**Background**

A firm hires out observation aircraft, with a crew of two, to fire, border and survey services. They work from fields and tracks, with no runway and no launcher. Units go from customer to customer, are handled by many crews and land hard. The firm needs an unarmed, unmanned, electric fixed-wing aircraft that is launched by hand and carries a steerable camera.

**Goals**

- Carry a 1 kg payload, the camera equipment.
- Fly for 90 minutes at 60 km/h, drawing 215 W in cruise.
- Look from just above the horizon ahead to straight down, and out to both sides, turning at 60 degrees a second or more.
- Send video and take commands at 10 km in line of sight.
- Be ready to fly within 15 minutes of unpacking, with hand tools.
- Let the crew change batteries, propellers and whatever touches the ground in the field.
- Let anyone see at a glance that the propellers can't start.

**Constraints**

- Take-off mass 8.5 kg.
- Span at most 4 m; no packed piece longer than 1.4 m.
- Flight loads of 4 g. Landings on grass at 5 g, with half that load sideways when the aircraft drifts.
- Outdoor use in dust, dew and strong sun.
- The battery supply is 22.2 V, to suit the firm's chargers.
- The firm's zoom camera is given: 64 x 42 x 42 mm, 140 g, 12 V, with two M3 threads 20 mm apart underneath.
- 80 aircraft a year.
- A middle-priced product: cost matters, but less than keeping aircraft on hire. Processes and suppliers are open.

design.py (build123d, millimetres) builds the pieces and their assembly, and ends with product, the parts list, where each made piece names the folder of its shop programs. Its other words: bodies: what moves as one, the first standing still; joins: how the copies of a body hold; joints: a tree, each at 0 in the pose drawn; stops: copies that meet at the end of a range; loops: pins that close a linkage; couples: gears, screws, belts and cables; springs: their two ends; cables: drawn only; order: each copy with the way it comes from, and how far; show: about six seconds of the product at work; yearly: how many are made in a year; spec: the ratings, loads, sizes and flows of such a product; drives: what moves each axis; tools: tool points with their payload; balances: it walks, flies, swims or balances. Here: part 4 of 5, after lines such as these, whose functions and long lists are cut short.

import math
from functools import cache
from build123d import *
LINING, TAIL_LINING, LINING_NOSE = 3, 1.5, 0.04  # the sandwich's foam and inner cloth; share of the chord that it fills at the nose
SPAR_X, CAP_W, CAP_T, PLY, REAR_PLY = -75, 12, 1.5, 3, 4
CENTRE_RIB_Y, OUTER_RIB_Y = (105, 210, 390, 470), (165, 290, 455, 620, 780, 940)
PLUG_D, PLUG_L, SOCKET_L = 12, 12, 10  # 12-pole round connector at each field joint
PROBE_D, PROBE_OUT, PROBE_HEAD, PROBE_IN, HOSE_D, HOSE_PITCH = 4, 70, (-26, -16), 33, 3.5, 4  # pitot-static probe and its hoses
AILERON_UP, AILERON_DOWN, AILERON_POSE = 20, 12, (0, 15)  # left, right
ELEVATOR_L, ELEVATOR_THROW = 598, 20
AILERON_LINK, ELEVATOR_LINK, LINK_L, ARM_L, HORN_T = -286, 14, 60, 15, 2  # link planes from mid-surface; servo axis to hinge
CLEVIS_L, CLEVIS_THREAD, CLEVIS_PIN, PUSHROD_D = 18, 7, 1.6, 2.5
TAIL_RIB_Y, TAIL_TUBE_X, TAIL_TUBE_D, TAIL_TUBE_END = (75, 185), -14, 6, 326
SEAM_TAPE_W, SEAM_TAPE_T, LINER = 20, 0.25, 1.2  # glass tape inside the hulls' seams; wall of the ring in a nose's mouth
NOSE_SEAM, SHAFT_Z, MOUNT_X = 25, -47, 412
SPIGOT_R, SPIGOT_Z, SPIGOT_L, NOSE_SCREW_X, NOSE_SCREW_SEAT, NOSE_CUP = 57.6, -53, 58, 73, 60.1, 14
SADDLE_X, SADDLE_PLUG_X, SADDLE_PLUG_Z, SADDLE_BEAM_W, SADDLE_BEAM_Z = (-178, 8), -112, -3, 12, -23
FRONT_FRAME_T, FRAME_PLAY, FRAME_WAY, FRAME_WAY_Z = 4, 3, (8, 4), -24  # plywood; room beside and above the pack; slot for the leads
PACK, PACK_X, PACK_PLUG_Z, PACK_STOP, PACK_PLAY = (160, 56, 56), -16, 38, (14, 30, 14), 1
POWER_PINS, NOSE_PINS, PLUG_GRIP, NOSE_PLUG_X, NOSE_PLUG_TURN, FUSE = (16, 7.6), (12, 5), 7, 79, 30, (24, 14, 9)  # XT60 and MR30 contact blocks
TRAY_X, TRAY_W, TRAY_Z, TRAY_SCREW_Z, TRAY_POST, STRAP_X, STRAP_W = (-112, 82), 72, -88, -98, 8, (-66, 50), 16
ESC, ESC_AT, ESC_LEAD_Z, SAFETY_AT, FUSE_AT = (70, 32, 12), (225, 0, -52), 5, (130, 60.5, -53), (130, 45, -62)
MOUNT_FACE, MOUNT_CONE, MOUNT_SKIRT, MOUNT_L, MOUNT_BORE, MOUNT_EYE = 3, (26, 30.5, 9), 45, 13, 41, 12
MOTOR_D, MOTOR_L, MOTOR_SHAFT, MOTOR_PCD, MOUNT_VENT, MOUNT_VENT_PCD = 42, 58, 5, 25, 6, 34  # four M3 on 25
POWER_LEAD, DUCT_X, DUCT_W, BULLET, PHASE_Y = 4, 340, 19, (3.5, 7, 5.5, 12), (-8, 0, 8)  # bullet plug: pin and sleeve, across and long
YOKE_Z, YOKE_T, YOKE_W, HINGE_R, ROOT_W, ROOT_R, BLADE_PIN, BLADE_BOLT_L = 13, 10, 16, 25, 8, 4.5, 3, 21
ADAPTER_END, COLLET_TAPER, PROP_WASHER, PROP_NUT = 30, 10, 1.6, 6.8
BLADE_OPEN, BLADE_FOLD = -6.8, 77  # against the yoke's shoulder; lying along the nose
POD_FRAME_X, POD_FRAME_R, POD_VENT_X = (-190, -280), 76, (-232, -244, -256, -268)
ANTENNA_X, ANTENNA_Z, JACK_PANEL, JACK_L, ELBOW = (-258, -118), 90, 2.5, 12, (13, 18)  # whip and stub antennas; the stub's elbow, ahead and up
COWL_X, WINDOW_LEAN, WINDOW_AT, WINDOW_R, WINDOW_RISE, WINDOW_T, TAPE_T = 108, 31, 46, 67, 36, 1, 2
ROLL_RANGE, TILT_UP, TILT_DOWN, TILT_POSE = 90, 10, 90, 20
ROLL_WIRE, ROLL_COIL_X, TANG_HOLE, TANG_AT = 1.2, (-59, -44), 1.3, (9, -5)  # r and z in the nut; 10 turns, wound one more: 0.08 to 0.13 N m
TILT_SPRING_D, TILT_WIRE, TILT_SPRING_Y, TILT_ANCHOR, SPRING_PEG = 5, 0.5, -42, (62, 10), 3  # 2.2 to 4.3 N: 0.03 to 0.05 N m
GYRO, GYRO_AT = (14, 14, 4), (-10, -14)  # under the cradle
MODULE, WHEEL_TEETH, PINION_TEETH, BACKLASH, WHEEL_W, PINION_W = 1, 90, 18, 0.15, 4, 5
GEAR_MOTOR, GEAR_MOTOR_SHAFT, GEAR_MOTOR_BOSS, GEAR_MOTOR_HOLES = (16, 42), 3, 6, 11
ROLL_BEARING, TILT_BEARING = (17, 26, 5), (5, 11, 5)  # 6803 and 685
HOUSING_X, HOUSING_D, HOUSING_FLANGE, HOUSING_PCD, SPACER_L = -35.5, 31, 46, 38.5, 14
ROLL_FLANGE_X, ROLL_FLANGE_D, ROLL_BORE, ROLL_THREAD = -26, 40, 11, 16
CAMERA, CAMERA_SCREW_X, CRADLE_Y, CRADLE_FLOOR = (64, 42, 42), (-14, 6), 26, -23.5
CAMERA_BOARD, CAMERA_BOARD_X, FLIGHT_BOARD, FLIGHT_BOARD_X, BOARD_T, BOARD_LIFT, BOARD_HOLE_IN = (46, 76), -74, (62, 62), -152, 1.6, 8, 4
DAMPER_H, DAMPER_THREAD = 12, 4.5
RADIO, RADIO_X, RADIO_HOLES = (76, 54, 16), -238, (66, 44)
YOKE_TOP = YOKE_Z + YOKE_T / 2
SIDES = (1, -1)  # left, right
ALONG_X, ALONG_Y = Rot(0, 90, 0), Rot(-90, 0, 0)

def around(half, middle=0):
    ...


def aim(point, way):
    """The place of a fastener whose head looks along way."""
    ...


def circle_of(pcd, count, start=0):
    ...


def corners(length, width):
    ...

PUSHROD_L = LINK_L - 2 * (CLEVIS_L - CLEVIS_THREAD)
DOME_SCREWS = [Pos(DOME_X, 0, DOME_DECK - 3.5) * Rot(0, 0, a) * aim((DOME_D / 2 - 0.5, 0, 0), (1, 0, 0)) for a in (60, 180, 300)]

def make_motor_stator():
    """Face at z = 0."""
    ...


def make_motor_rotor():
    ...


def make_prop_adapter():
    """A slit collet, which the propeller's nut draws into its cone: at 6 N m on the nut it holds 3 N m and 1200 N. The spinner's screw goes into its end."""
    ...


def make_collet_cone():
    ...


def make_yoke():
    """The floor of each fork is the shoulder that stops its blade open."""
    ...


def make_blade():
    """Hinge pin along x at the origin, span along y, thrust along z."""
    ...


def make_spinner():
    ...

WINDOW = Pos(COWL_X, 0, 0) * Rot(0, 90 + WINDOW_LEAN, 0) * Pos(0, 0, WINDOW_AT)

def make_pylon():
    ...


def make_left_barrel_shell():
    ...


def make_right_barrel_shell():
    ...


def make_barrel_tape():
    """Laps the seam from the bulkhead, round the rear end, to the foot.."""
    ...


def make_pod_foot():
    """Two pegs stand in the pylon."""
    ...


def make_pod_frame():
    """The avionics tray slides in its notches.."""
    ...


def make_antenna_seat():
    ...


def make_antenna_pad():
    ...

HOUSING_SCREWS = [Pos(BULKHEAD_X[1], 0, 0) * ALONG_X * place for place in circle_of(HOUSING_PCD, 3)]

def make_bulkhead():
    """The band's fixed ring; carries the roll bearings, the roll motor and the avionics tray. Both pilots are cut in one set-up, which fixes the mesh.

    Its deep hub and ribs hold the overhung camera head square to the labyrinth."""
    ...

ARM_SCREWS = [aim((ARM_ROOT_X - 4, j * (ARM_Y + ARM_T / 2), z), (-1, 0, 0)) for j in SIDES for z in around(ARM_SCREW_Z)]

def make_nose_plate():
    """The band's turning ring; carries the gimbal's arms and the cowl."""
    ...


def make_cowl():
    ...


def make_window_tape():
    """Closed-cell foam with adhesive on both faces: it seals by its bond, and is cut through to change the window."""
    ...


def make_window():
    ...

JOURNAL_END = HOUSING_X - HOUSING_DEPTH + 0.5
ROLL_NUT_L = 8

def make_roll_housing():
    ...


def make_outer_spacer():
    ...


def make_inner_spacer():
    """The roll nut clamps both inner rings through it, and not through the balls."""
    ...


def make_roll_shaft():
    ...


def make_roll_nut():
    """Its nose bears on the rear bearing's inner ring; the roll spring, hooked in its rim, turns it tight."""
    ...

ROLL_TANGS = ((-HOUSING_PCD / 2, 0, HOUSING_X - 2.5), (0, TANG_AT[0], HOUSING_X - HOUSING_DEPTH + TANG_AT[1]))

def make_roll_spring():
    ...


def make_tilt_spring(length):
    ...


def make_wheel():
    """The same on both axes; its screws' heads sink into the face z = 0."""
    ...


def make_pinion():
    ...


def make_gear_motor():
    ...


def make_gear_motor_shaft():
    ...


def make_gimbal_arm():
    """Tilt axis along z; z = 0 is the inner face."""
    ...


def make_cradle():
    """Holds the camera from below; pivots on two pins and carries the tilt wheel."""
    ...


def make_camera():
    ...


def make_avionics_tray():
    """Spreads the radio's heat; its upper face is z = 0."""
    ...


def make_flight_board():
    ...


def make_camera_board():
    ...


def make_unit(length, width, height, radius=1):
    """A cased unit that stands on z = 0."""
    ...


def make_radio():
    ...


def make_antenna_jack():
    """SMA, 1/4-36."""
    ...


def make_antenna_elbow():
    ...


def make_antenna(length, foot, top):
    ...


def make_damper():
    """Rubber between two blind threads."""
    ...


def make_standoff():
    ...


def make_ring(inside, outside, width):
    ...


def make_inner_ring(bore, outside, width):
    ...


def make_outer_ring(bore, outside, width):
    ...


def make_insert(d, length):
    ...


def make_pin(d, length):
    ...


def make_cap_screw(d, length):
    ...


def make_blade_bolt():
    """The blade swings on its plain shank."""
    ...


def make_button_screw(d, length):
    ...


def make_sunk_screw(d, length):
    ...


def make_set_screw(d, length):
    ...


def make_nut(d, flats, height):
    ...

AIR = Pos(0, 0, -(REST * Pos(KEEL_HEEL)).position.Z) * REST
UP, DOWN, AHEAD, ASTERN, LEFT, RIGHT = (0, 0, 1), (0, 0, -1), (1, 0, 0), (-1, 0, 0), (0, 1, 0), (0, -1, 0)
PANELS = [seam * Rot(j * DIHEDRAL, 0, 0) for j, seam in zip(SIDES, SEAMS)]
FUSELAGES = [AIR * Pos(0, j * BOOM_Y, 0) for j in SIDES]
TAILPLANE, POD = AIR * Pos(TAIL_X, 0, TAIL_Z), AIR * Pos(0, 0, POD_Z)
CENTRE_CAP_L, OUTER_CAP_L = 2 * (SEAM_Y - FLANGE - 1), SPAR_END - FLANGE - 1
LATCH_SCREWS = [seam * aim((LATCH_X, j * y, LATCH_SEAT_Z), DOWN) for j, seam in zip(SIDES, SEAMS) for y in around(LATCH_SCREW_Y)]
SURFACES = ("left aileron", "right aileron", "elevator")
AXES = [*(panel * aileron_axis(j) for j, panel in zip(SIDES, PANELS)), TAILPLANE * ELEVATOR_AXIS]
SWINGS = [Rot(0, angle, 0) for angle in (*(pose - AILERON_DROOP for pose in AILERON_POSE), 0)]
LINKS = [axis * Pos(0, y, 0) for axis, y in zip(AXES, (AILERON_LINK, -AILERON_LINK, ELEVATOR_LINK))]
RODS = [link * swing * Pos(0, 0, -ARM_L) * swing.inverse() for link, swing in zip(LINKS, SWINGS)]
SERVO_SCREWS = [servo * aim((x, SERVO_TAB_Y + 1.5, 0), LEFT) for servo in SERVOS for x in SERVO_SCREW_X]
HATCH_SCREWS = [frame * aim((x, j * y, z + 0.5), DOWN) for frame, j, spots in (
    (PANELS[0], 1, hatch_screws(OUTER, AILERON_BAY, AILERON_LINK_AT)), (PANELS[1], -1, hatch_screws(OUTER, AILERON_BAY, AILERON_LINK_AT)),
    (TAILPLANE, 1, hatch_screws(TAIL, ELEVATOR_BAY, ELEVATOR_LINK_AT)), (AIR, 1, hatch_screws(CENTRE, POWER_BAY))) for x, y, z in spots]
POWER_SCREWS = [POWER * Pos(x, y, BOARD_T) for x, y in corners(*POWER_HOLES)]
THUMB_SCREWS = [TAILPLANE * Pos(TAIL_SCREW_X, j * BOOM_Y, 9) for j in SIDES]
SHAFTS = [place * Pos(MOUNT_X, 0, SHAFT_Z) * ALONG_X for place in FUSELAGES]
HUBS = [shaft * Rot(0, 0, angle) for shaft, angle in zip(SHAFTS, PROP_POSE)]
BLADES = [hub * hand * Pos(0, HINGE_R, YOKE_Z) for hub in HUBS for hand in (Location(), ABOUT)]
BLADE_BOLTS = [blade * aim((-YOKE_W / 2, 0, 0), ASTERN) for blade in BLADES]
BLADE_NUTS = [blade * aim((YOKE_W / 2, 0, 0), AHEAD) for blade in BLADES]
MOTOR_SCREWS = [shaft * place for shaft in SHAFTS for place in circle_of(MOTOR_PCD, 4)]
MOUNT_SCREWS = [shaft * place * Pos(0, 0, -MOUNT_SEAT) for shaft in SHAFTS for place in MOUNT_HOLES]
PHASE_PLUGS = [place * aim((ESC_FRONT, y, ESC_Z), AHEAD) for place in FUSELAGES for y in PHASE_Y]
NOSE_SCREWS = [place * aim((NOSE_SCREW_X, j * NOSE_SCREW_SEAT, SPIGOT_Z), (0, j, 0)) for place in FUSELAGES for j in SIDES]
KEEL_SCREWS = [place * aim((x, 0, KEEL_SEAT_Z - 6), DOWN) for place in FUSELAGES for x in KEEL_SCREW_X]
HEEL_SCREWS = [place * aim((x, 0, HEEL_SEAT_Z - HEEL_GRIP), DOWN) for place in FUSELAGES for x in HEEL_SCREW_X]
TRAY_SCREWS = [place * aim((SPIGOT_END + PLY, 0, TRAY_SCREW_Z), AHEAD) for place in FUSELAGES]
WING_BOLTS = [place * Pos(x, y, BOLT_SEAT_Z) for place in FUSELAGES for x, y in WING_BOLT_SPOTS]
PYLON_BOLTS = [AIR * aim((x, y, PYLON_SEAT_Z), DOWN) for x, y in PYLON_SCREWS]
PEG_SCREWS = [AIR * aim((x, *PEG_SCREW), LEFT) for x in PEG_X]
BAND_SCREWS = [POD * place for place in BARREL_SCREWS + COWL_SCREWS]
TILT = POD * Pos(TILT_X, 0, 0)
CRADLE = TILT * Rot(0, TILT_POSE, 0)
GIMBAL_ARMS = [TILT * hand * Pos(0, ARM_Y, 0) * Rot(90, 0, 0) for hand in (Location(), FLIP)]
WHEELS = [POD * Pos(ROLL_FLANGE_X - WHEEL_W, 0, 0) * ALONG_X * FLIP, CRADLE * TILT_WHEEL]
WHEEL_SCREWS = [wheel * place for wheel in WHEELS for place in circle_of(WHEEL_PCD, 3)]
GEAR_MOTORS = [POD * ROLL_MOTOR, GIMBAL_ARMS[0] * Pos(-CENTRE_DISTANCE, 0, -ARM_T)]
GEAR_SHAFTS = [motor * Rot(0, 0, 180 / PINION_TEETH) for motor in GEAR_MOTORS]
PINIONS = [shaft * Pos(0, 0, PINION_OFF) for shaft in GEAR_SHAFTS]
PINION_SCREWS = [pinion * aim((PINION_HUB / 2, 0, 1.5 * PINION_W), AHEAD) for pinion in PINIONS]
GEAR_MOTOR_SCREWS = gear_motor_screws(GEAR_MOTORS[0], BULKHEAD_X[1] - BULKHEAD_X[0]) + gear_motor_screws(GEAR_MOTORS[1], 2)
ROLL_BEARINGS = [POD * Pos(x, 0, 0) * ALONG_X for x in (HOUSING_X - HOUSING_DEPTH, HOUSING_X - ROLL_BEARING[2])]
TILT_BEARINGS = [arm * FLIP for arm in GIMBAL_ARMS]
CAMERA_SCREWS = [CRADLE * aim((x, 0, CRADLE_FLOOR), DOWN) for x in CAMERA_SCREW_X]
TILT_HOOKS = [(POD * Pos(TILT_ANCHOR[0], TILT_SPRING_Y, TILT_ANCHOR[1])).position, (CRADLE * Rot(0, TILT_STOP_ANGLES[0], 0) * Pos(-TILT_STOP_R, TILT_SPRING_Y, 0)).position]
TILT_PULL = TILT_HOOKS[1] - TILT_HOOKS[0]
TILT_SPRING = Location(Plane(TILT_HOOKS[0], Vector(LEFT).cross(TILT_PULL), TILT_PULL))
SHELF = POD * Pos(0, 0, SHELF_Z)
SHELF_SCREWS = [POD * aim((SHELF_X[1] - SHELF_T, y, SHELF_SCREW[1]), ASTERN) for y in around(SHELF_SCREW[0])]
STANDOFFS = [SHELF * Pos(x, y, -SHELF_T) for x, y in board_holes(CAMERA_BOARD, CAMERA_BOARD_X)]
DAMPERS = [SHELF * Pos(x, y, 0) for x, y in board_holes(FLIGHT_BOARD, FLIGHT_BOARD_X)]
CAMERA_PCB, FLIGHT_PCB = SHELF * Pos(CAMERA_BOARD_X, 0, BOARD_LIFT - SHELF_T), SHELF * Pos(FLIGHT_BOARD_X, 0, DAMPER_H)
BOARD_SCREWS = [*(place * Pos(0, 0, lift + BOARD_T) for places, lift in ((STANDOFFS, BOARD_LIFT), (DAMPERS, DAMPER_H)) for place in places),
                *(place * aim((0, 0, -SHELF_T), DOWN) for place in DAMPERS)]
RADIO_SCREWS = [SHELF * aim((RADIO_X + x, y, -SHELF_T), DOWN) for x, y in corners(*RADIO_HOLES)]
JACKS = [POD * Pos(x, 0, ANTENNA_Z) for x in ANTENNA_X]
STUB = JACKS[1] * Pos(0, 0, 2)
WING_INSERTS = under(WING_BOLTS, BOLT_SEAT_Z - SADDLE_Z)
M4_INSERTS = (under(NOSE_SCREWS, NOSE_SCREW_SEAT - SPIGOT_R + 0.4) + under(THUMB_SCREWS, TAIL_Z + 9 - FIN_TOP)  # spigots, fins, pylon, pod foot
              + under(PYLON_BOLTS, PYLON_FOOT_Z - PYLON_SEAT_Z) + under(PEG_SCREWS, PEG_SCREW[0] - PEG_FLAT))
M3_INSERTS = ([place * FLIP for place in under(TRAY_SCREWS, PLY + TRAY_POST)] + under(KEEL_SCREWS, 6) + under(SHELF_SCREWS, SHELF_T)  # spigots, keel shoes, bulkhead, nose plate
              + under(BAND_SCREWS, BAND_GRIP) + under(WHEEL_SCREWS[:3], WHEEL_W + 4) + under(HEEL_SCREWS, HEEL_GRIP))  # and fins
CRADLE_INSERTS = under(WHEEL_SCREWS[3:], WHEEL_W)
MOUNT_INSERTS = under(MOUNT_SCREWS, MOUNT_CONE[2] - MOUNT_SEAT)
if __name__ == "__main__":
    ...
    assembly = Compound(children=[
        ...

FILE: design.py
        *[p * make_cap_screw(2.5, 8) for p in MOUNT_SCREWS],  # Mount screw
        *[p * Pos(0, 0, -MOUNT_FACE) * make_motor_stator() for p in SHAFTS],  # Motor stator
        *[p * Pos(0, 0, -MOUNT_FACE) * make_motor_rotor() for p in HUBS],  # Motor rotor
        *[p * make_sunk_screw(3, 8) for p in MOTOR_SCREWS],  # Motor screw
        *[p * make_prop_adapter() for p in HUBS],  # Prop adapter
        *[p * make_collet_cone() for p in HUBS],  # Collet cone
        *[p * Pos(0, 0, YOKE_Z) * make_yoke() for p in HUBS],  # Yoke
        *[p * Pos(0, 0, YOKE_TOP) * make_ring(8.4, 16, PROP_WASHER) for p in HUBS],  # Prop washer
        *[p * Pos(0, 0, YOKE_TOP + PROP_WASHER) * make_nut(8, 13, PROP_NUT) for p in HUBS],  # Prop nut
        *[p * make_blade() for p in BLADES],  # Blade
        *[p * make_blade_bolt() for p in BLADE_BOLTS],  # Blade bolt
        *[p * make_nut(BLADE_PIN, 5.5, 4) for p in BLADE_NUTS],  # Blade nut
        *[p * make_spinner() for p in HUBS],  # Spinner
        *[p * Pos(0, 0, ADAPTER_END + 6) * make_cap_screw(3, 12) for p in HUBS],  # Spinner screw
        AIR * make_pylon(),  # Pylon-1
        *[p * make_button_screw(4, 16) for p in PYLON_BOLTS],  # Pylon screw
        POD * make_left_barrel_shell(),  # Left barrel shell-1
        POD * make_right_barrel_shell(),  # Right barrel shell-1
        POD * make_barrel_tape(),  # Barrel tape-1
        POD * make_pod_foot(),  # Pod foot-1
        *[POD * Pos(x, 0, 0) * make_pod_frame() for x in POD_FRAME_X],  # Pod frame
        *[POD * Pos(x, 0, 0) * make_antenna_seat() for x in ANTENNA_X],  # Antenna seat
        POD * Pos(ANTENNA_X[0], 0, 0) * make_antenna_pad(),  # Antenna pad-1
        *[p * make_button_screw(4, 12) for p in PEG_SCREWS],  # Peg screw
        *[p * make_antenna_jack() for p in JACKS],  # Antenna jack
        *[p * make_nut(6.35, 8, 2) for p in JACKS],  # Jack nut
        JACKS[0] * Pos(0, 0, 2) * make_antenna(135, 11, 6),  # Whip antenna-1
        STUB * make_antenna_elbow(),  # Antenna elbow-1
        STUB * Pos(ELBOW[0], 0, ELBOW[1]) * make_antenna(54, 15, 14),  # Stub antenna-1
        POD * make_bulkhead(),  # Bulkhead-1
        POD * make_nose_plate(),  # Nose plate-1
        POD * make_cowl(),  # Cowl-1
        POD * WINDOW * make_window_tape(),  # Window tape-1
        POD * WINDOW * Pos(0, 0, TAPE_T) * make_window(),  # Window-1
        *[p * make_button_screw(3, 8) for p in BAND_SCREWS],  # Band screw
        POD * Pos(HOUSING_X, 0, 0) * ALONG_X * make_roll_housing(),  # Roll housing-1
        *[POD * p * make_sunk_screw(3, 8) for p in HOUSING_SCREWS],  # Housing screw
        *[p * make_inner_ring(*ROLL_BEARING) for p in ROLL_BEARINGS],  # Roll bearing inner
        *[p * make_outer_ring(*ROLL_BEARING) for p in ROLL_BEARINGS],  # Roll bearing outer
        ROLL_BEARINGS[0] * Pos(0, 0, ROLL_BEARING[2]) * make_outer_spacer(),  # Outer spacer-1
        ROLL_BEARINGS[0] * Pos(0, 0, ROLL_BEARING[2]) * make_inner_spacer(),  # Inner spacer-1
        POD * ALONG_X * make_roll_shaft(),  # Roll shaft-1
        ROLL_BEARINGS[0] * make_roll_nut(),  # Roll nut-1
        POD * ALONG_X * make_roll_spring(),  # Roll spring-1
        *[p * make_wheel() for p in WHEELS],  # Wheel
        *[p * make_sunk_screw(3, 12) for p in WHEEL_SCREWS[:3]],  # Roll wheel screw
        *[p * make_sunk_screw(3, 8) for p in WHEEL_SCREWS[3:]],  # Tilt wheel screw
        *[p * make_gear_motor() for p in GEAR_MOTORS],  # Gear motor
        *[p * make_gear_motor_shaft() for p in GEAR_SHAFTS],  # Gear motor shaft
        *[p * make_cap_screw(2, 6) for p in GEAR_MOTOR_SCREWS],  # Gear motor screw
        *[p * make_pinion() for p in PINIONS],  # Pinion
        *[p * make_set_screw(3, 4) for p in PINION_SCREWS],  # Pinion screw
        *[p * make_gimbal_arm() for p in GIMBAL_ARMS],  # Gimbal arm
        *[POD * p * make_cap_screw(3, 12) for p in ARM_SCREWS],  # Arm screw
        *[p * make_inner_ring(*TILT_BEARING) for p in TILT_BEARINGS],  # Tilt bearing inner
        *[p * make_outer_ring(*TILT_BEARING) for p in TILT_BEARINGS],  # Tilt bearing outer
        *[p * Pos(0, 0, -9) * make_pin(TILT_BEARING[0], 14) for p in TILT_BEARINGS],  # Trunnion pin
        CRADLE * make_cradle(),  # Cradle-1
        CRADLE * make_camera(),  # Camera-1
        CRADLE * aim((*GYRO_AT, CRADLE_FLOOR), DOWN) * make_unit(*GYRO),  # Gyro-1
        TILT_SPRING * make_tilt_spring(TILT_PULL.length),  # Tilt spring-1
        *[p * make_button_screw(3, 6) for p in CAMERA_SCREWS],  # Camera screw
        SHELF * make_avionics_tray(),  # Avionics tray-1
        *[p * make_button_screw(3, 6) for p in SHELF_SCREWS],  # Avionics tray screw
        *[p * make_standoff() for p in STANDOFFS],  # Standoff
        *[p * make_damper() for p in DAMPERS],  # Damper
        CAMERA_PCB * make_camera_board(),  # Camera board-1
        FLIGHT_PCB * make_flight_board(),  # Flight board-1
        *[p * make_button_screw(3, 5) for p in BOARD_SCREWS],  # Board screw
        SHELF * Pos(RADIO_X, 0, 0) * make_radio(),  # Radio-1
        *[p * make_button_screw(3, 6) for p in RADIO_SCREWS],  # Radio screw
        *[p * make_insert(5, 8) for p in WING_INSERTS],  # Insert M5
        *[p * make_insert(4, 6) for p in M4_INSERTS],  # Insert M4
        *[p * make_insert(3, 6) for p in M3_INSERTS],  # Insert M3
        *[p * make_insert(3, 4) for p in CRADLE_INSERTS],  # Short insert M3
        *[p * make_insert(2.5, 4) for p in MOUNT_INSERTS],  # Mount insert
    ])


# ---------------------------------------------------------------- the product
def at(frame, *point):
    return list((frame * Pos(*point or (0, 0, 0))).position)


def way(frame, direction):
    return list(((frame * Pos(*direction)).position - frame.position).normalized())


def named(piece, *numbers):
    return [f"{piece}-{n}" for n in numbers]


def share(piece, k, each):
    """The copies that belong to the kth of several like assemblies."""
    return named(piece, *range(k * each + 1, (k + 1) * each + 1))


def put(copies, frame=None, direction=UP, travel=60):
    step = {"put": [copies] if isinstance(copies, str) else copies}
    return step if frame is None else {**step, "from": way(frame, direction), "travel": travel}


def drive_in(piece, places, numbers=None, travel=30):
    """Steps for fasteners, each along its own axis."""
    steps = {}
    for n in numbers or range(1, len(places) + 1):
        steps.setdefault(tuple(round(v, 3) for v in way(places[n - 1], UP)), put([], places[n - 1], UP, travel))["put"].append(f"{piece}-{n}")
    return list(steps.values())


def group(name, *steps):
    return {"group": name, "steps": [s for step in steps for s in (step if isinstance(step, list) else [step])]}


def joined(how, copies, *others):
    return [[copy, other, how] for copy in ([copies] if isinstance(copies, str) else copies) for other in others]


GREY, PALE, DARK = "#aab6c6 paint", "#dfe2e4 paint", "#3a4250 paint"
MADE = {
    ("PC", GREY): ["Centre upper skin", "Centre lower skin", "Left upper skin", "Left lower skin", "Right upper skin", "Right lower skin", "Tail upper skin", "Tail lower skin",
                   "Left mid shell", "Right mid shell", "Left outer nose shell", "Left inner nose shell", "Right inner nose shell", "Right outer nose shell", "Left barrel shell", "Right barrel shell"],
    ("PA12", GREY): ["Left end rib", "Right end rib", "Left root rib", "Right root rib", "Left tip", "Right tip", "Left tail tip", "Right tail tip", "Left servo hatch",
                     "Right servo hatch", "Tail servo hatch", "Saddle", "Boom socket", "Scoop", "Keel", "Keel shoe", "Fin", "Fin heel", "Dome", "Pylon", "Antenna seat", "Antenna pad", "Cowl"],
    ("PA12", "#8d96a1 paint"): ["Compass cover", "Plug cover"],
    ("PA12", PALE): ["Nose liner", "Spinner", "Bulkhead", "Nose plate"],
    ("PA12", DARK): ["Power hatch"],
    ("PA12", "dark grey plastic"): ["Saddle rib", "Pylon rib", "Power frame", "Left servo frame", "Right servo frame", "Tail servo frame", "Dome foot", "Horn", "Cradle",
                                    "Spigot", "Boom frame", "Battery stop", "Tray latch", "Firewall", "Left socket holder", "Right socket holder", "Pod foot"],
    ("plywood", "plywood"): ["Centre spar web", "End spar web", "Centre rear web", "Centre rib", "Outer spar web", "Outer rear web", "Rib A", "Rib B", "Rib C", "Rib D", "Rib E", "Rib F",
                             "Cove rib", "Tail web", "Tail rib", "Battery tray", "Rear frame", "Front frame", "Controller shelf", "Pod frame"],
    ("beech", "beech"): ["Hinge block"],
    ("cedar", GREY): ["Aileron", "Elevator"],
    ("aluminium 6061-T6", GREY): ["Boom"],
    ("aluminium 6061-T6", "aluminium"): ["Motor mount", "Roll housing", "Outer spacer", "Inner spacer", "Roll shaft"],
    ("aluminium 6061-T6", "black anodised aluminium"): ["Gimbal arm"],
    ("aluminium 7075-T6", "aluminium"): ["Joiner", "Yoke"],
    ("aluminium 5052-H32", "aluminium"): ["Avionics tray"],
    ("stainless steel 304", "stainless steel"): ["Latch bar"],
    ("brass C360", "brass"): ["Pinion", "Roll nut"],
    ("acetal (POM)", "black plastic"): ["Wheel"],
    ("PC", "clear"): ["Window"],
    ("foam", "black rubber"): ["Window tape"],
    ("FR4", "green plastic"): ["Power board", "Flight board", "Camera board"],
}
STANDARD = {  # machine screws have a nylon locking patch, since liquid lockers craze polycarbonate
    "ISO7380 M3x5": ["Board screw"], "ISO7380 M3x6": ["Camera screw", "Avionics tray screw", "Radio screw"], "ISO7380 M3x8": ["Band screw"],
    "ISO7380 M4x8": ["Nose screw"], "ISO7380 M4x10": ["Latch screw"], "ISO7380 M4x12": ["Peg screw"], "ISO7380 M4x16": ["Pylon screw"],
    "ISO4762 M2x6": ["Gear motor screw"], "ISO4762 M2.5x8": ["Mount screw"], "ISO4762 M3x8": ["Heel screw"], "ISO4762 M3x12": ["Keel screw", "Spinner screw", "Arm screw"], "ISO4762 M5x16": ["Wing bolt"],
    "ISO10642 M3x8": ["Motor screw", "Housing screw", "Tilt wheel screw"], "ISO10642 M3x12": ["Roll wheel screw"], "ISO4026 M3x4": ["Pinion screw"],
    "TAPPING 2.2x6.5": ["Power board screw", "Hatch screw", "Servo screw", "Dome screw"],
    "ISO2338 1.6x5": ["Clevis pin"], "ISO2338 4x16": ["Tail dowel"], "ISO2338 5x14": ["Trunnion pin"], "ISO2338 5x30": ["Incidence pin"],
    "INSERT M2.5x4": ["Mount insert"], "INSERT M3x4": ["Short insert M3"], "INSERT M3x6": ["Insert M3"], "INSERT M4x6": ["Insert M4"], "INSERT M5x8": ["Insert M5"],
    "ISO4032 M2.5": ["Clevis nut"], "ISO7089 M8": ["Prop washer"], "ISO4032 M8": ["Prop nut"], "ISO10511 M3": ["Blade nut"], "STANDOFF M3x8": ["Standoff"], f"ROD M2.5x{PUSHROD_L}": ["Pushrod"],
    "BEARING 6803": ["Roll bearing inner", "Roll bearing outer"], "BEARING 685": ["Tilt bearing inner", "Tilt bearing outer"],
}
PITCH = {2: 0.4, 2.5: 0.45, 3: 0.5, 4: 0.7, 6.35: 0.706, 8: 1.25, 16: 1}


def thread(d, start, end, male=False):
    return {"male": male, "d": d, "pitch": PITCH[d], "from": list(start), "to": list(end)}


def tapped(d, spots, z0, z1):
    return [thread(d, (x, y, z0), (x, y, z1)) for x, y in spots]


def unit(name, grams, finish, material="ABS", **more):
    return {"bought": name, "grams": grams, "finish": finish, "material": material, **more}


MOTOR = "brushless outrunner motor 42 x 58, 14 poles, 355 rpm/V, 22.2 V 800 W, two ball bearings"
SERVO = "wing servo 10 mm, 7.4 V 5 W, 0.8 N m, metal gears 300:1, ball-raced output, potentiometer, with arm"
GEARED = "gear motor 16 mm, 12 V 2 W, 150:1, 100 rpm, 0.06 N m, stall 0.15 N m, with magnetic encoder"
HINGE = "pin hinge 3 mm for control surfaces"
COLLET = "collet propeller adapter for a 5 mm shaft, M8"
CARBON = dict(finish="black plastic", material="carbon fibre")
LINING_GRAMS = {"Centre nose lining": 49, "Centre upper lining": 35, "Centre lower lining": 32, "Tail lining": 25,
                **{f"{side} {place} lining": grams for side in ("Left", "Right") for place, grams in (("nose", 34), ("upper", 24), ("lower", 22))}}
TAPE_GRAMS = {"Mid top tape": 0.7, "Mid belly tape": 2.3, "Nose top tape": 0.9, "Nose belly tape": 1.5, "Barrel tape": 5.5}
pieces = {name: {"folder": name.lower().replace(" ", "_"), "material": material, "finish": finish} for (material, finish), names in MADE.items() for name in names}
pieces |= {name: {"bought": size} for size, names in STANDARD.items() for name in names}
pieces |= {name: unit(f"rigid PMI foam sheet {TAIL_LINING if 'Tail' in name else LINING} mm, 32 kg/m3, with carbon cloth 80 g/m2, cut from stock", grams, "black plastic", "carbon sandwich")
           for name, grams in LINING_GRAMS.items()}
pieces |= {name: unit(f"woven glass tape {SEAM_TAPE_W} mm, cut from the roll", grams, "white plastic", "glass fibre") for name, grams in TAPE_GRAMS.items()}
pieces |= {
    "Centre spar cap": unit(f"pultruded carbon strip 12 x 1.5 x {CENTRE_CAP_L}", 35, **CARBON),
    "Outer spar cap": unit(f"pultruded carbon strip 12 x 1.5 x {OUTER_CAP_L}", 30, **CARBON),
    "Tail tube": unit(f"pultruded carbon tube 6 x 4 x {2 * TAIL_TUBE_END}", 16, **CARBON),
    "Blade": unit("carbon folding propeller blade 17 x 10, root 8, pin 3", 20, **CARBON),
    "Blade bolt": unit(f"folding-propeller bolt M3 x {BLADE_BOLT_L}, class 12.9, plain shank {YOKE_W}", 1.5, "blackened steel", "steel",
                       threads=[thread(3, (0, 0, -YOKE_W), (0, 0, -BLADE_BOLT_L), True)]),
    "Motor stator": unit(MOTOR, 165, "copper", "aluminium", threads=tapped(3, [tuple(p.position)[:2] for p in circle_of(MOTOR_PCD, 4)], 0, -7)),
    "Motor rotor": unit(MOTOR, 110, "black paint", "steel"),
    "Prop adapter": unit(COLLET, 4, "aluminium", "aluminium", threads=[thread(8, (0, 0, YOKE_TOP - 2), (0, 0, ADAPTER_END), True), *tapped(3, [(0, 0)], ADAPTER_END, ADAPTER_END - 9)]),
    "Collet cone": unit(COLLET, 2, "aluminium", "aluminium"),
    "Speed controller": unit("brushless speed controller 22.2 V 60 A with brake, current limit and bullet sockets", 55, "blue plastic", "aluminium"),
    "Phase plug": unit("sleeved bullet plug 3.5 mm, 60 A", 1, "brass", "brass"),
    "Battery": unit("hard-case lithium polymer battery pack 6S 22.2 V 8.5 Ah with protection board, fuse, thermistor and XT60 outlet", 1100, "#27407a plastic"),
    "Battery strap": unit("hook-and-loop strap 16 mm", 3, "black fabric", "fabric", flexible=True),
    "Controller strap": unit("hook-and-loop strap 16 mm", 2, "black fabric", "fabric", flexible=True),
    "Battery plug": unit("plug XT60, 60 A", 4, "yellow plastic", "PA6"),
    "Nose socket": unit("socket MR30, 3 poles, 15 A", 2, "yellow plastic", "PA6"),
    "Nose plug": unit("plug MR30, 3 poles, 15 A", 2, "yellow plastic", "PA6"),
    "Fuse holder": unit("holder with mini blade fuse 32 V 5 A", 5, "black plastic", "PA6"),
    "Safety socket": unit("anti-spark socket XT60, 60 A", 5, "yellow plastic", "PA6"),
    "Safety plug": unit("shorting plug XT60, 60 A", 4, "red plastic", "PA6"),
    "Servo case": unit(SERVO, 24, "#b03028 paint", "aluminium"),
    "Servo arm": unit(SERVO, 2, "black plastic", "PA6"),
    "Hinge fork": unit(HINGE, 0.2, "white plastic", "PA6"),
    "Hinge tongue": unit(HINGE, 0.2, "white plastic", "PA6"),
    "Clevis": unit("steel clevis M2.5", 1.4, "zinc steel", "steel", threads=[thread(2.5, (CLEVIS_L, 0, 0), (CLEVIS_L - CLEVIS_THREAD - 1, 0, 0))]),
    "Thumb screw": unit("knurled thumb screw M4 x 25", 6, "stainless steel", "stainless steel", threads=[thread(4, (0, 0, 0), (0, 0, -25), True)]),
    "Tray screw": unit("knurled thumb screw M3 x 10", 4, "stainless steel", "stainless steel", threads=[thread(3, (0, 0, 0), (0, 0, -10), True)]),
    "Plug": unit("round keyed connector plug, 12 poles, 5 A", 3, "black plastic", "PA6"),
    "Socket": unit("round keyed connector socket, 12 poles, 5 A", 3, "black plastic", "PA6"),
    "Height sensor": unit("laser height sensor module 5 V 0.2 W", 2, "black plastic"),
    "Compass": unit("three-axis compass module 5 V 0.05 W", 3, "black plastic"),
    "Satellite receiver": unit("satellite receiver with helix antenna 5 V 0.4 W", 25, "black plastic"),
    "Airspeed probe": unit(f"pitot-static tube {PROBE_D} x {PROBE_OUT + PROBE_IN} with two nipples", 4, "aluminium", "aluminium"),
    "Radio": unit("digital video and command radio 12 V 8 W, finned case", 90, "black anodised aluminium", "aluminium", threads=tapped(3, corners(*RADIO_HOLES), 0, 6)),
    "Antenna jack": unit("SMA bulkhead jack", 3, "brass", "brass", threads=[thread(6.35, (0, 0, -JACK_PANEL), (0, 0, 8), True)]),
    "Jack nut": unit("SMA nut 1/4-36", 0.5, "brass", "brass", threads=tapped(6.35, [(0, 0)], 0, 2)),
    "Whip antenna": unit("whip antenna, SMA", 12, "black rubber", "TPU", threads=tapped(6.35, [(0, 0)], 0, 6.5)),
    "Antenna elbow": unit("SMA elbow adapter", 8, "brass", "brass", threads=[*tapped(6.35, [(0, 0)], 0, 6.5), thread(6.35, (ELBOW[0], 0, ELBOW[1]), (ELBOW[0], 0, ELBOW[1] + 6), True)]),
    "Stub antenna": unit("stub antenna, SMA", 12, "black rubber", "TPU", threads=tapped(6.35, [(0, 0)], 0, 6.5)),
    "Damper": unit(f"rubber vibration damper 8 x {DAMPER_H} with two blind M3 inserts", 1.5, "black rubber", "rubber",
                   threads=tapped(3, [(0, 0)], 0, DAMPER_THREAD) + tapped(3, [(0, 0)], DAMPER_H, DAMPER_H - DAMPER_THREAD)),
    "Gyro": unit("three-axis gyro module 3.3 V 0.02 W", 2, "black plastic"),
    "Roll spring": unit(f"torsion spring, wire {ROLL_WIRE}, 10 turns on {HOUSING_PCD}, wound 360 degrees past free", 11, "steel", "spring steel", flexible=True),
    "Tilt spring": unit(f"extension spring {TILT_WIRE} x {TILT_SPRING_D} with two eyes, free length 50, 0.09 N/mm", 1.3, "steel", "spring steel", flexible=True),
    "Gear motor": unit(GEARED, 30, "zinc steel", "steel", threads=tapped(2, [(0, y) for y in around(GEAR_MOTOR_HOLES / 2)], 0, -5)),
    "Gear motor shaft": unit(GEARED, 1, "steel", "steel"),
    "Camera": unit("zoom block camera 10x, 12 V 3 W", 140, "black paint", "aluminium", threads=tapped(3, [(x, 0) for x in CAMERA_SCREW_X], -CAMERA[2] / 2, 5 - CAMERA[2] / 2)),
}
pieces["Roll shaft"]["threads"] = [thread(ROLL_THREAD, (0, 0, JOURNAL_END - 9), (0, 0, JOURNAL_END - 2), True)]
pieces["Roll nut"]["threads"] = tapped(ROLL_THREAD, [(0, 0)], 0, -ROLL_NUT_L)

# Round plugs and incidence pins are bonded while mated, and both fins while screwed to the tailplane, so that they line up.
bodies, joins, joints, loops, drives, stops, order, cables = {"airframe": []}, [], [], [], [], [], [], []


def hinge(name, on, frame, axis, **more):
    joints.append({"name": name, "type": "hinge", "on": on, "moves": name, "at": at(frame), "axis": way(frame, axis), **more})


def control_surface(k, strip, web, hatch_name, panel):
    """Joints, joins and steps of one surface with its servo and link."""
    name, (up, down) = SURFACES[k], ((AILERON_UP, AILERON_DOWN) if k < 2 else (ELEVATOR_THROW,) * 2)
    pose, forks, tongues = (*AILERON_POSE, 0)[k], share("Hinge fork", k, 3), share("Hinge tongue", k, 3)
    case, arm, horn, pushrod = (f"{piece}-{k + 1}" for piece in ("Servo case", "Servo arm", "Horn", "Pushrod"))
    clevises, nuts, pins = (share(piece, k, 2) for piece in ("Clevis", "Clevis nut", "Clevis pin"))
    bodies.update({name: [strip, horn, *tongues], f"{name} servo": [arm], f"{name} rod": [pushrod, *clevises, *nuts, *pins]})
    hinge(name, "airframe", AXES[k], LEFT, range=[-down - pose, up - pose])
    hinge(f"{name} servo", "airframe", LINKS[k] * Pos(LINK_L, 0, 0), LEFT)
    hinge(f"{name} rod", name, RODS[k], LEFT)
    loops.append({"between": [f"{name} rod", f"{name} servo"], "at": at(RODS[k], LINK_L, 0, 0), "axis": way(RODS[k], LEFT)})
    drives.append({"joint": name, "by": [case, arm], "rated": 0.5, "peak": 0.8, "speed": 400})
    blocks = share("Hinge block", k, 3)
    joins.extend(joined("glue", forks + blocks, web) + [[fork, seat, "glue"] for fork, seat in zip(forks, blocks)])
    joins.extend(joined("glue", [horn, *tongues], strip) + [[pin, clevis, "press"] for pin, clevis in zip(pins, clevises)])
    strip_at = AXES[k] * SWINGS[k]
    return [group(name, put(strip), put(horn, strip_at, DOWN), [put([fork, tongue], strip_at, AHEAD) for fork, tongue in zip(forks, tongues)]),
            put(f"@{name}", AXES[k], ASTERN),
            group(f"{name} servo", put(hatch_name), put([case, arm], panel), drive_in("Servo screw", SERVO_SCREWS, (2 * k + 1, 2 * k + 2), 10)),
            put(f"@{name} servo", panel, DOWN), *drive_in("Hatch screw", HATCH_SCREWS, range(4 * k + 1, 4 * k + 5)),
            group(f"{name} rod", put(pushrod), [put(ends[i], RODS[k], end, 20) for ends in (nuts, clevises) for i, end in enumerate((ASTERN, AHEAD))]),
            put(f"@{name} rod", RODS[k], DOWN), put(pins, RODS[k], LEFT, 10)]


def hinge_web(k, web):
    return group(f"{SURFACES[k]} web", put(web), put(share("Hinge block", k, 3), AXES[k], AHEAD, 20))


# Centre panel.
UPPER, LOWER, ALONG_CAMBER = "Centre upper skin-1", "Centre lower skin-1", (-1, 0, 0.045)
ribs, ends = [*share("Centre rib", 0, 2 * len(CENTRE_RIB_Y)), *named("Saddle rib", 1, 2), "Pylon rib-1"], ["Left end rib-1", "Right end rib-1"]
nose, top, bottom = (f"Centre {place} lining-1" for place in ("nose", "upper", "lower"))
webs, caps = ["Centre spar web-1", *named("End spar web", 1, 2)], named("Centre spar cap", 1, 2)

joins += joined("glue", [nose, *ends, "Centre rear web-1"], UPPER, LOWER) + joined("glue", ribs, nose, top, bottom, "Centre rear web-1")
joins += joined("glue", [*ribs[:4], *ribs[8:]], webs[0]) + [pair for k in (0, 1) for pair in joined("glue", [*ribs[4 + k:10:2], ends[k]], webs[k + 1])]
joins += joined("glue", [*webs, *ends, *named("Saddle rib", 1, 2)], *caps) + joined("glue", caps, nose) + [[caps[0], top, "glue"], [caps[1], bottom, "glue"]]
joins += joined("glue", [caps[0], top, LOWER, "Compass cover-1", "Dome foot-1"], UPPER) + joined("glue", [caps[1], bottom, "Power frame-1"], LOWER)
joins += [[a, b, "glue"] for a, b in (("Socket-1", ends[0]), ("Socket-2", ends[1]), ("Socket-3", "Saddle rib-1"), ("Socket-4", "Saddle rib-2"), ("Socket-5", "Pylon rib-1"),
                                      ("Airspeed probe-1", "Pylon rib-1"), ("Compass-1", "Compass cover-1"), ("Height sensor-1", "Power hatch-1"), ("Satellite receiver-1", "Dome foot-1"))]
order.append(group(
    "centre panel", put(LOWER), put([caps[1], "Power frame-1"], AIR), put(bottom, AIR), group("probe", put("Pylon rib-1"), put("Airspeed probe-1", AIR, LEFT, 20)),
    group("centre ribs", put(nose), put(ribs[:-1] + ends, AIR, ALONG_CAMBER, 80), put("@probe", AIR, ALONG_CAMBER, 150)), put("@centre ribs", AIR), put([*webs, "Centre rear web-1"], AIR),
    put(caps[0], AIR), put(top, AIR), put("Socket-1", AIR, LEFT), put("Socket-2", AIR, RIGHT), put(named("Socket", 3, 4), AIR, DOWN), put("Socket-5", AIR),
    put(UPPER, AIR), group("compass", put("Compass cover-1"), put("Compass-1", AIR, DOWN)), put("@compass", AIR),
    put("Dome foot-1", AIR), put("Satellite receiver-1", AIR), put("Dome-1", AIR, UP, 100), drive_in("Dome screw", [FUSELAGES[1] * p for p in DOME_SCREWS])))

# Outer panels.
for k, (j, side, panel) in enumerate(zip(SIDES, ("Left", "Right"), PANELS)):
    upper, lower, root, end, frame, hatch_name = (f"{side} {piece}-1" for piece in ("upper skin", "lower skin", "root rib", "tip", "servo frame", "servo hatch"))
    nose, top, bottom = (f"{side} {place} lining-1" for place in ("nose", "upper", "lower"))
    web, rear, cove, joiner, latch, plug = (f"{piece}-{k + 1}" for piece in ("Outer spar web", "Outer rear web", "Cove rib", "Joiner", "Latch bar", "Plug"))
    ribs, caps, pins, inboard = [f"Rib {letter}-{k + 1}" for letter in "ABCDEF"], share("Outer spar cap", k, 2), share("Incidence pin", k, 2), (0, -j, 0)
    joins += joined("glue", [nose, root, end, rear, cove], upper, lower) + joined("glue", ribs, nose, top, bottom, web, rear) + joined("glue", [web, root, nose], *caps)
    joins += joined("glue", [caps[0], top, lower], upper) + joined("glue", [caps[1], bottom, frame], lower) + joined("glue", [*pins, plug, web], root)
    joins += [[caps[0], top, "glue"], [caps[1], bottom, "glue"]]
    order.append(group(
        f"{side.lower()} panel", put(lower), put([caps[1], frame], panel), put(bottom, panel), group(f"{side.lower()} ribs", put(nose), put([*ribs, root], panel, ALONG_CAMBER, 80)),
        put(f"@{side.lower()} ribs", panel), hinge_web(k, rear), put(f"@{SURFACES[k]} web", panel), put([web, cove], panel), put(caps[0], panel), put(top, panel), put(upper, panel),
        put(end, panel, (0, j, 0)), [put("Plug cover-1", panel)] * k, control_surface(k, f"Aileron-{k + 1}", rear, hatch_name, panel),
        put([*pins, plug, latch], AIR, inboard), drive_in("Latch screw", LATCH_SCREWS, [2 * k + 2]), put(joiner, panel, inboard, 200)))
joins += joined("glue", "Plug cover-1", "Right upper skin-1")

# Tailplane.
ribs, tips, skins = named("Tail rib", 1, 2, 3, 4), ["Left tail tip-1", "Right tail tip-1"], ["Tail upper skin-1", "Tail lower skin-1"]
joins += joined("glue", ["Tail lining-1", *tips, "Tail web-1"], *skins) + joined("glue", ribs + tips, "Tail tube-1", "Tail web-1") + joined("glue", ribs, "Tail lining-1")
joins += joined("glue", [skins[0], "Tail servo frame-1"], skins[1]) + joined("glue", "Socket-6", tips[1])
order.append(group(
    "tailplane", put(skins[1]), put("Tail servo frame-1", AIR), hinge_web(2, "Tail web-1"),
    group("tail ribs", put("Tail lining-1"), put(ribs, AIR, LEFT, 500), put("Tail tube-1", AIR, LEFT, 640), put("@elevator web", AIR, ASTERN)), put("@tail ribs", AIR), put(skins[0], AIR),
    put(tips[0], AIR, LEFT), put(tips[1], AIR, RIGHT), put("Socket-6", AIR, DOWN), control_surface(2, "Elevator-1", "Tail web-1", "Tail servo hatch-1", TAILPLANE)))

# Fuselages, noses and propellers.
for k, side in enumerate(("left", "right")):
    n, propeller = k + 1, f"{side} propeller"
    saddle, spigot, socket, boom, fin, tray, pack = (f"{piece}-{n}" for piece in ("Saddle", "Spigot", "Boom socket", "Boom", "Fin", "Battery tray", "Battery"))
    firewall, shoe, shelf, stator, rotor, adapter, yoke, mount = (f"{piece}-{n}" for piece in (
        "Firewall", "Keel shoe", "Controller shelf", "Motor stator", "Motor rotor", "Prop adapter", "Yoke", "Motor mount"))
    mids, noses = [f"{hand} mid shell-{n}" for hand in ("Left", "Right")], [f"{side.capitalize()} {half} nose shell-1" for half in ("outer", "inner")]
    holder, (outboard, inboard) = f"{side.capitalize()} socket holder-1", ((LEFT, RIGHT), (RIGHT, LEFT))[k]
    heel_inserts = (2 * k + 20, 2 * k + 21)
    frames, pair = [f"Boom frame-{n}", f"Rear frame-{n}", f"Front frame-{n}"], (2 * k + 1, 2 * k + 2)
    blades, bolts, nuts, straps = (share(piece, k, 2) for piece in ("Blade", "Blade bolt", "Blade nut", "Battery strap"))
    liner, cone, controller, pack_stops = f"Nose liner-{n}", f"Collet cone-{n}", f"Speed controller-{n}", [f"Battery stop-{n}", f"Tray latch-{n}"]
    mid_tapes, nose_tapes = ([f"{hull} {seam} tape-{n}" for seam in ("top", "belly")] for hull in ("Mid", "Nose"))
    three, four = range(3 * k + 1, 3 * k + 4), range(4 * k + 1, 4 * k + 5)
    bodies[propeller] = [rotor, adapter, cone, yoke, *bolts, *nuts, *(f"{piece}-{n}" for piece in ("Prop washer", "Prop nut", "Spinner", "Spinner screw"))]
    hinge(propeller, "airframe", SHAFTS[k], UP)
    drives.append({"joint": propeller, "by": [stator, rotor], "rated": 0.6, "peak": 0.9, "speed": 42000})  # 0.027 N m an ampere, limited to 36 A
    for number, blade in zip(pair, blades):
        bodies[f"blade {number}"] = [blade]
        hinge(f"blade {number}", propeller, BLADES[number - 1], ASTERN, range=[BLADE_OPEN, BLADE_FOLD], holds_by="load")
        stops.append({"joint": f"blade {number}", "at": BLADE_OPEN, "between": [blade, yoke]})
    joins += joined("glue", [saddle, spigot, socket, *frames, *mid_tapes], *mids) + joined("glue", frames, mid_tapes[1]) + [[*mids, "glue"], [*noses, "glue"]]
    joins += joined("glue", [firewall, shoe, shelf, liner, *nose_tapes, f"Scoop-{n}"], *noses)
    joins += joined("glue", boom, socket, frames[0], fin) + joined("glue", f"Plug-{n + 2}", saddle) + joined("glue", [f"Tail dowel-{n}"] + ["Plug-6"] * k, fin)
    joins += joined("clamp", adapter, rotor) + joined("glue", [noses[0], f"Safety socket-{n}", f"Fuse holder-{n}"], holder)
    joins += joined("glue", pack_stops, tray) + joined("glue", f"Nose socket-{n}", spigot)
    joins += joined("tie", straps, pack, tray) + joined("tie", f"Controller strap-{n}", controller, shelf)
    joins += [[f"{plug}-{n}", f"{outlet}-{n}", "press"] for plug, outlet in (("Safety plug", "Safety socket"), ("Battery plug", "Battery"), ("Nose plug", "Nose socket"))]
    joins += joined("press", named("Insert M5", *three), saddle) + joined("press", [*share("Insert M4", k, 2), f"Insert M3-{n}"], spigot)
    joins += joined("press", [f"Insert M4-{n + 4}", *named("Insert M3", *heel_inserts)], fin) + joined("press", share("Insert M3", k + 1, 2), shoe)
    joins += joined("press", named("Mount insert", *four), firewall) + joined("press", named("Phase plug", *three), controller)
    order.append(group(f"{side} fin", put(fin), put([f"Insert M4-{n + 4}", f"Tail dowel-{n}"] + ["Plug-6"] * k, AIR),
                       drive_in("Insert M3", M3_INSERTS, heel_inserts), put(f"Fin heel-{n}", AIR, DOWN), drive_in("Heel screw", HEEL_SCREWS, pair)))
    order.append(group(
        f"{side} fuselage", put(mids[1]), group(f"{side} saddle", put(saddle), drive_in("Insert M5", WING_INSERTS, three), put(f"Plug-{n + 2}", AIR)),
        group(f"{side} spigot", put(spigot), drive_in("Insert M4", M4_INSERTS, pair), drive_in("Insert M3", M3_INSERTS, [n]), put(f"Nose socket-{n}", AIR, AHEAD)),
        group(f"{side} frames", put(mid_tapes[1]), put(frames, AIR)),
        [put(part, AIR, LEFT, 130) for part in (f"@{side} saddle", f"@{side} spigot", f"@{side} frames", [socket, mid_tapes[0]], mids[0])], put(boom, AIR, ASTERN, 150),
        group(f"{side} battery", put(tray), put(pack_stops, AIR), put(pack, AIR), {"put": straps, "in_place": "wound"}),
        put(f"@{side} battery", AIR, AHEAD, 220), drive_in("Tray screw", TRAY_SCREWS, [n]), put([f"Battery plug-{n}", f"Nose plug-{n}"], AIR, AHEAD, 20)))
    order.append(group(
        f"{side} nose", put(noses[0]), group(f"{side} firewall", put(firewall), drive_in("Mount insert", MOUNT_INSERTS, four)),
        group(f"{side} keel shoe", put(shoe), drive_in("Insert M3", M3_INSERTS, (2 * k + 3, 2 * k + 4))),
        [put(part, AIR, inboard, 130) for part in (f"@{side} firewall", f"@{side} keel shoe", [shelf, holder, liner, *nose_tapes], f"Fuse holder-{n}", noses[1])],
        put(f"Scoop-{n}", AIR), put(f"Keel-{n}", AIR, DOWN), drive_in("Keel screw", KEEL_SCREWS, pair, 80), put(f"Safety socket-{n}", AIR, outboard),
        group(f"{side} motor", put(mount), put([stator, rotor], AIR, ASTERN), drive_in("Motor screw", MOTOR_SCREWS, four)),
        put(f"@{side} motor", AIR, AHEAD, 80), drive_in("Mount screw", MOUNT_SCREWS, four),
        group(f"{side} controller", put(controller), drive_in("Phase plug", PHASE_PLUGS, three)), put(f"@{side} controller", AIR, ASTERN, 260),
        {"put": [f"Controller strap-{n}"], "in_place": "wound"}, put([adapter, cone], AIR, AHEAD),
        group(f"{side} blades", put(yoke), [put(blade, BLADES[number - 1], LEFT) for number, blade in zip(pair, blades)],
              drive_in("Blade bolt", BLADE_BOLTS, pair), drive_in("Blade nut", BLADE_NUTS, pair)),
        put(f"@{side} blades", AIR, AHEAD), [put(f"{piece}-{n}", AIR, AHEAD) for piece in ("Prop washer", "Prop nut", "Spinner", "Spinner screw")]))

# Camera pod.
bodies["camera roll"] = ["Nose plate-1", "Cowl-1", "Window tape-1", "Window-1", "Roll shaft-1", "Inner spacer-1", "Roll nut-1", "Wheel-1", "Gear motor-2", "Tilt spring-1",
                         *share("Band screw", 1, 4), *named("Insert M3", *range(13, 20)), *named("Roll wheel screw", 1, 2, 3), *named("Arm screw", 1, 2, 3, 4),
                         *named("Gear motor screw", 3, 4), *(copy for piece in ("Roll bearing inner", "Tilt bearing outer", "Gimbal arm") for copy in named(piece, 1, 2))]
bodies["camera tilt"] = ["Cradle-1", "Camera-1", "Gyro-1", "Wheel-2", *named("Tilt wheel screw", 1, 2, 3), *named("Short insert M3", 1, 2, 3),
                         *(copy for piece in ("Tilt bearing inner", "Trunnion pin", "Camera screw") for copy in named(piece, 1, 2))]
hinge("camera roll", "airframe", POD * Pos(HOUSING_X, 0, 0), AHEAD, range=list(around(ROLL_RANGE)))
hinge("camera tilt", "camera roll", TILT, LEFT, range=[-TILT_UP - TILT_POSE, TILT_DOWN - TILT_POSE])
springs = [{"copy": "Roll spring-1", "from": ["airframe", at(POD * ALONG_X, *ROLL_TANGS[0])], "to": ["camera roll", at(POD * ALONG_X, *ROLL_TANGS[1])]},
           {"copy": "Tilt spring-1", "from": ["camera roll", list(TILT_HOOKS[0])], "to": ["camera tilt", list(TILT_HOOKS[1])]}]
couples = []
for n, (axis, on, direction) in enumerate((("roll", "airframe", UP), ("tilt", "camera roll", DOWN)), 1):
    bodies[f"{axis} pinion"] = [f"{piece}-{n}" for piece in ("Gear motor shaft", "Pinion", "Pinion screw")]
    hinge(f"{axis} pinion", on, GEAR_MOTORS[n - 1], direction)
    couples.append({"follows": f"{axis} pinion", "drive": f"camera {axis}", "ratio": -WHEEL_TEETH / PINION_TEETH, "between": [f"Pinion-{n}", f"Wheel-{n}"]})
    drives.append({"joint": f"camera {axis}", "by": [f"Gear motor-{n}", f"Gear motor shaft-{n}"], "rated": 0.25, "peak": 0.6, "speed": 100})
    joins += joined("press", f"Roll bearing outer-{n}", "Roll housing-1")
    joins += joined("press", f"Tilt bearing outer-{n}", f"Gimbal arm-{n}") + joined("press", f"Trunnion pin-{n}", f"Tilt bearing inner-{n}")
    joins += joined("glue", f"Trunnion pin-{n}", "Cradle-1")
joins += joined("press", named("Insert M3", *range(7, 13)), "Bulkhead-1") + joined("press", named("Insert M3", *range(13, 20)), "Nose plate-1")
joins += joined("press", named("Short insert M3", 1, 2, 3), "Cradle-1") + joined("press", named("Standoff", 1, 2, 3, 4), "Avionics tray-1")
joins += joined("press", named("Insert M4", 7, 8, 9, 10), "Pylon-1") + joined("press", named("Insert M4", 11, 12), "Pod foot-1")
joins += joined("glue", "Window tape-1", "Cowl-1", "Window-1") + joined("glue", named("Plug", 5, 7), "Pylon-1") + joined("glue", "Antenna pad-1", "Antenna seat-1")
barrel, rings, seats = ["Left barrel shell-1", "Right barrel shell-1"], named("Pod frame", 1, 2), named("Antenna seat", 1, 2)
joins += joined("glue", ["Pod foot-1", "Barrel tape-1", *rings], *barrel) + joined("glue", rings + seats, "Barrel tape-1")
joins += [[*barrel, "glue"], ["Socket-7", "Pod foot-1", "glue"], ["Gyro-1", "Cradle-1", "glue"]]


def gear_motor_steps(n):
    motor = GEAR_MOTORS[n - 1]
    return [put([f"Gear motor-{n}", f"Gear motor shaft-{n}"], motor, DOWN), *drive_in("Gear motor screw", GEAR_MOTOR_SCREWS, (2 * n - 1, 2 * n)),
            put(f"Pinion-{n}", motor), *drive_in("Pinion screw", PINION_SCREWS, [n], 6)]


def bearing(axis, n):
    return [f"{axis} bearing inner-{n}", f"{axis} bearing outer-{n}"]


order += [
    group("cradle", put("Cradle-1"), drive_in("Short insert M3", CRADLE_INSERTS), put("Trunnion pin-1", TILT, LEFT), put("Trunnion pin-2", TILT, RIGHT),
          put("Wheel-2", TILT, LEFT), drive_in("Tilt wheel screw", WHEEL_SCREWS[3:]), put("Camera-1", CRADLE), drive_in("Camera screw", CAMERA_SCREWS), put("Gyro-1", CRADLE, DOWN),
          group("left arm", put("Gimbal arm-1"), put(bearing("Tilt", 1), TILT, RIGHT), gear_motor_steps(2)), put("@left arm", TILT, LEFT),
          group("right arm", put("Gimbal arm-2"), put(bearing("Tilt", 2), TILT, LEFT)), put("@right arm", TILT, RIGHT)),
    group("camera head", put("Nose plate-1"), drive_in("Insert M3", M3_INSERTS, range(13, 20)), put("@cradle", POD, AHEAD),
          drive_in("Arm screw", [POD * p for p in ARM_SCREWS], travel=70), {"put": ["Tilt spring-1"], "in_place": "opened"},
          put("Roll shaft-1", POD, ASTERN), put("Wheel-1", POD, ASTERN), drive_in("Roll wheel screw", WHEEL_SCREWS[:3]),
          group("cowl", put("Cowl-1"), put("Window tape-1", POD * WINDOW), put("Window-1", POD * WINDOW)), put("@cowl", POD, AHEAD, 180), drive_in("Band screw", BAND_SCREWS, (5, 6, 7, 8))),
    group("avionics", put("Avionics tray-1"), put(named("Standoff", 1, 2, 3, 4), POD, DOWN), put([*named("Damper", 1, 2, 3, 4), "Radio-1"], POD), drive_in("Radio screw", RADIO_SCREWS),
          drive_in("Board screw", BOARD_SCREWS, range(9, 13)), put(["Camera board-1", "Flight board-1"], POD), drive_in("Board screw", BOARD_SCREWS, range(1, 9))),
    group("pod core", put("Bulkhead-1"), drive_in("Insert M3", M3_INSERTS, range(7, 13)),
          group("roll bearings", put("Roll housing-1"), put(bearing("Roll", 1), POD, AHEAD), put(["Outer spacer-1", "Inner spacer-1"], POD, AHEAD), put(bearing("Roll", 2), POD, AHEAD)),
          put("@roll bearings", POD, ASTERN), drive_in("Housing screw", [POD * p for p in HOUSING_SCREWS]), gear_motor_steps(1),
          put("@camera head", POD, AHEAD), put("Roll nut-1", POD, ASTERN), {"put": ["Roll spring-1"], "in_place": "opened"},
          put("@avionics", POD, ASTERN), drive_in("Avionics tray screw", SHELF_SCREWS, travel=10)),
    group("pod", put(barrel[1]), group("pod frames", put("Barrel tape-1"), put(rings, POD, AHEAD, 260), put(seats, POD, DOWN, 20)),
          put("@pod frames", POD, LEFT, 180), put("Pod foot-1", POD, LEFT, 180), put(barrel[0], POD, LEFT, 100), drive_in("Insert M4", M4_INSERTS, (11, 12)), put("Antenna pad-1", POD),
          put("Socket-7", POD, DOWN), put(named("Antenna jack", 1, 2), POD, DOWN, 20), put(named("Jack nut", 1, 2), POD), put("@pod core", POD, AHEAD, 270),
          drive_in("Band screw", BAND_SCREWS, (1, 2, 3, 4)), put(["Whip antenna-1", "Antenna elbow-1"], POD), put("Stub antenna-1", POD)),
    group("pylon", put("Pylon-1"), drive_in("Insert M4", M4_INSERTS, range(7, 11)), put("Plug-5", AIR, DOWN), put("Plug-7", AIR)),
    group("power hatch", put("Power hatch-1"), put(["Power board-1", "Height sensor-1"], AIR), drive_in("Power board screw", POWER_SCREWS)),
    group("tail", put("@tailplane"), put("@left fin", AIR, DOWN), put("@right fin", AIR, DOWN), drive_in("Thumb screw", THUMB_SCREWS)),
    put("@centre panel"), put("@pylon", AIR), *drive_in("Pylon screw", PYLON_BOLTS), put("@power hatch", AIR, DOWN), *drive_in("Hatch screw", HATCH_SCREWS, range(13, 17)),
    put("@left fuselage", AIR, DOWN), put("@right fuselage", AIR, DOWN), *drive_in("Wing bolt", WING_BOLTS, travel=40),
    put("@left nose", AIR, AHEAD, 100), put("@right nose", AIR, AHEAD, 100), *drive_in("Nose screw", NOSE_SCREWS),
    put("@tail", AIR, ASTERN), put("@left panel", AIR, LEFT, 200), put("@right panel", AIR, RIGHT, 200),
    *drive_in("Latch screw", LATCH_SCREWS, (1, 3)), put("@pod", AIR), *drive_in("Peg screw", PEG_SCREWS), put("Safety plug-1", AIR, LEFT, 20), put("Safety plug-2", AIR, RIGHT, 20),
]

# ---------------------------------------------------------------- cables
# The two safety plugs are the master switch: with both out, nothing is live past their sockets.
# 22.2 V, 36 A at launch: each pack feeds its own speed controller (60 A) through its safety plug; three phases run on through bullet plugs to the stator.
# 22.2 V, 1.9 A: both packs feed the power board, each through its safety plug, a 5 A fuse, the nose plug, the saddle plug and a diode. The board measures
#   each pack ahead of its diode, and the flight board reads both (I2C).
# 7.4 V, 2 A from the power board: two aileron servos through the wing joints, the elevator servo through the right boom and fin. Their pulses and
#   those of the speed controllers come from the flight board, through the pylon plug and the power board.
# 5 V, 0.4 A from the power board: the flight board, on a core of its own; behind a resetting fuse the satellite receiver (serial), compass and height
#   sensor (I2C). The airspeed sensor (I2C) is on the board.
CORE_D, CORE_PITCH = 1.2, 1.25
SERVO_CORES, MOTOR_CORES = ("brown", "red", "orange"), ("black", "red", "grey")  # the grey one bundles an encoder's fine wires


def leg(frame, *points, body="airframe"):
    return [(body, Vector(at(frame, *point))) for point in points]


def cable(d, colour, *legs):
    """Runs smoothly through the points of its legs."""
    stops = [stop for points in legs for stop in points]
    ways = [(after[1] - before[1]).normalized() for before, after in zip(stops[:1] + stops, stops[1:] + stops[-1:])]
    cables.append({"d": d, "finish": f"{colour} rubber", "through": [[body, list(point), list(toward)] for (body, point), toward in zip(stops, ways)]})


def ribbon(colours, across, *legs):
    """Cores side by side along one way."""
    for k, colour in enumerate(colours):
        shift = Vector(way(AIR, across)) * CORE_PITCH * (k - (len(colours) - 1) / 2)
        cable(CORE_D, colour, *[[(body, point + shift) for body, point in points] for points in legs])


def plugged(frame, spot, *points):
    """From a board's connector on; points are measured from it."""
    return leg(frame * Pos(*spot, BOARD_T), *points)


def through_ribs(x, z, j, *ys):
    return leg(AIR, *[(x, j * y, z) for y in ys])


def through_frame(x):
    return [(x + way * PLY, 0, FRAME_WAY_Z - 0.5) for way in (1, -1)]


def coil(xs, r, first, last, z=SPIGOT_Z):
    """Slack that lies round a nose's axis, from one angle to another."""
    angles = range(first, last + 1, 60)
    return [(xs[0] + (xs[1] - xs[0]) * k / (len(angles) - 1), r * math.cos(math.radians(a)), z + r * math.sin(math.radians(a))) for k, a in enumerate(angles)]


PACK_LEADS, SADDLE_PLUG_END, SAFETY_BACK, PACK_Z = PACK_X + PACK[0] / 2 + PLUG_GRIP, SADDLE_PLUG_Z - PLUG_L, SAFETY_AT[1] - 18, TRAY_Z + PACK_PLUG_Z
LIVE, SWITCHED = ((x, SAFETY_BACK, SAFETY_AT[2]) for x in around(4, SAFETY_AT[0]))
FUSE_OUT, FUSE_IN = ((x, FUSE_AT[1], FUSE_AT[2] - FUSE[2] / 2) for x in around(FUSE[0] / 2, FUSE_AT[0]))
DUCT_Z = SHAFT_Z + MOUNT_SKIRT / 2 + POWER_LEAD
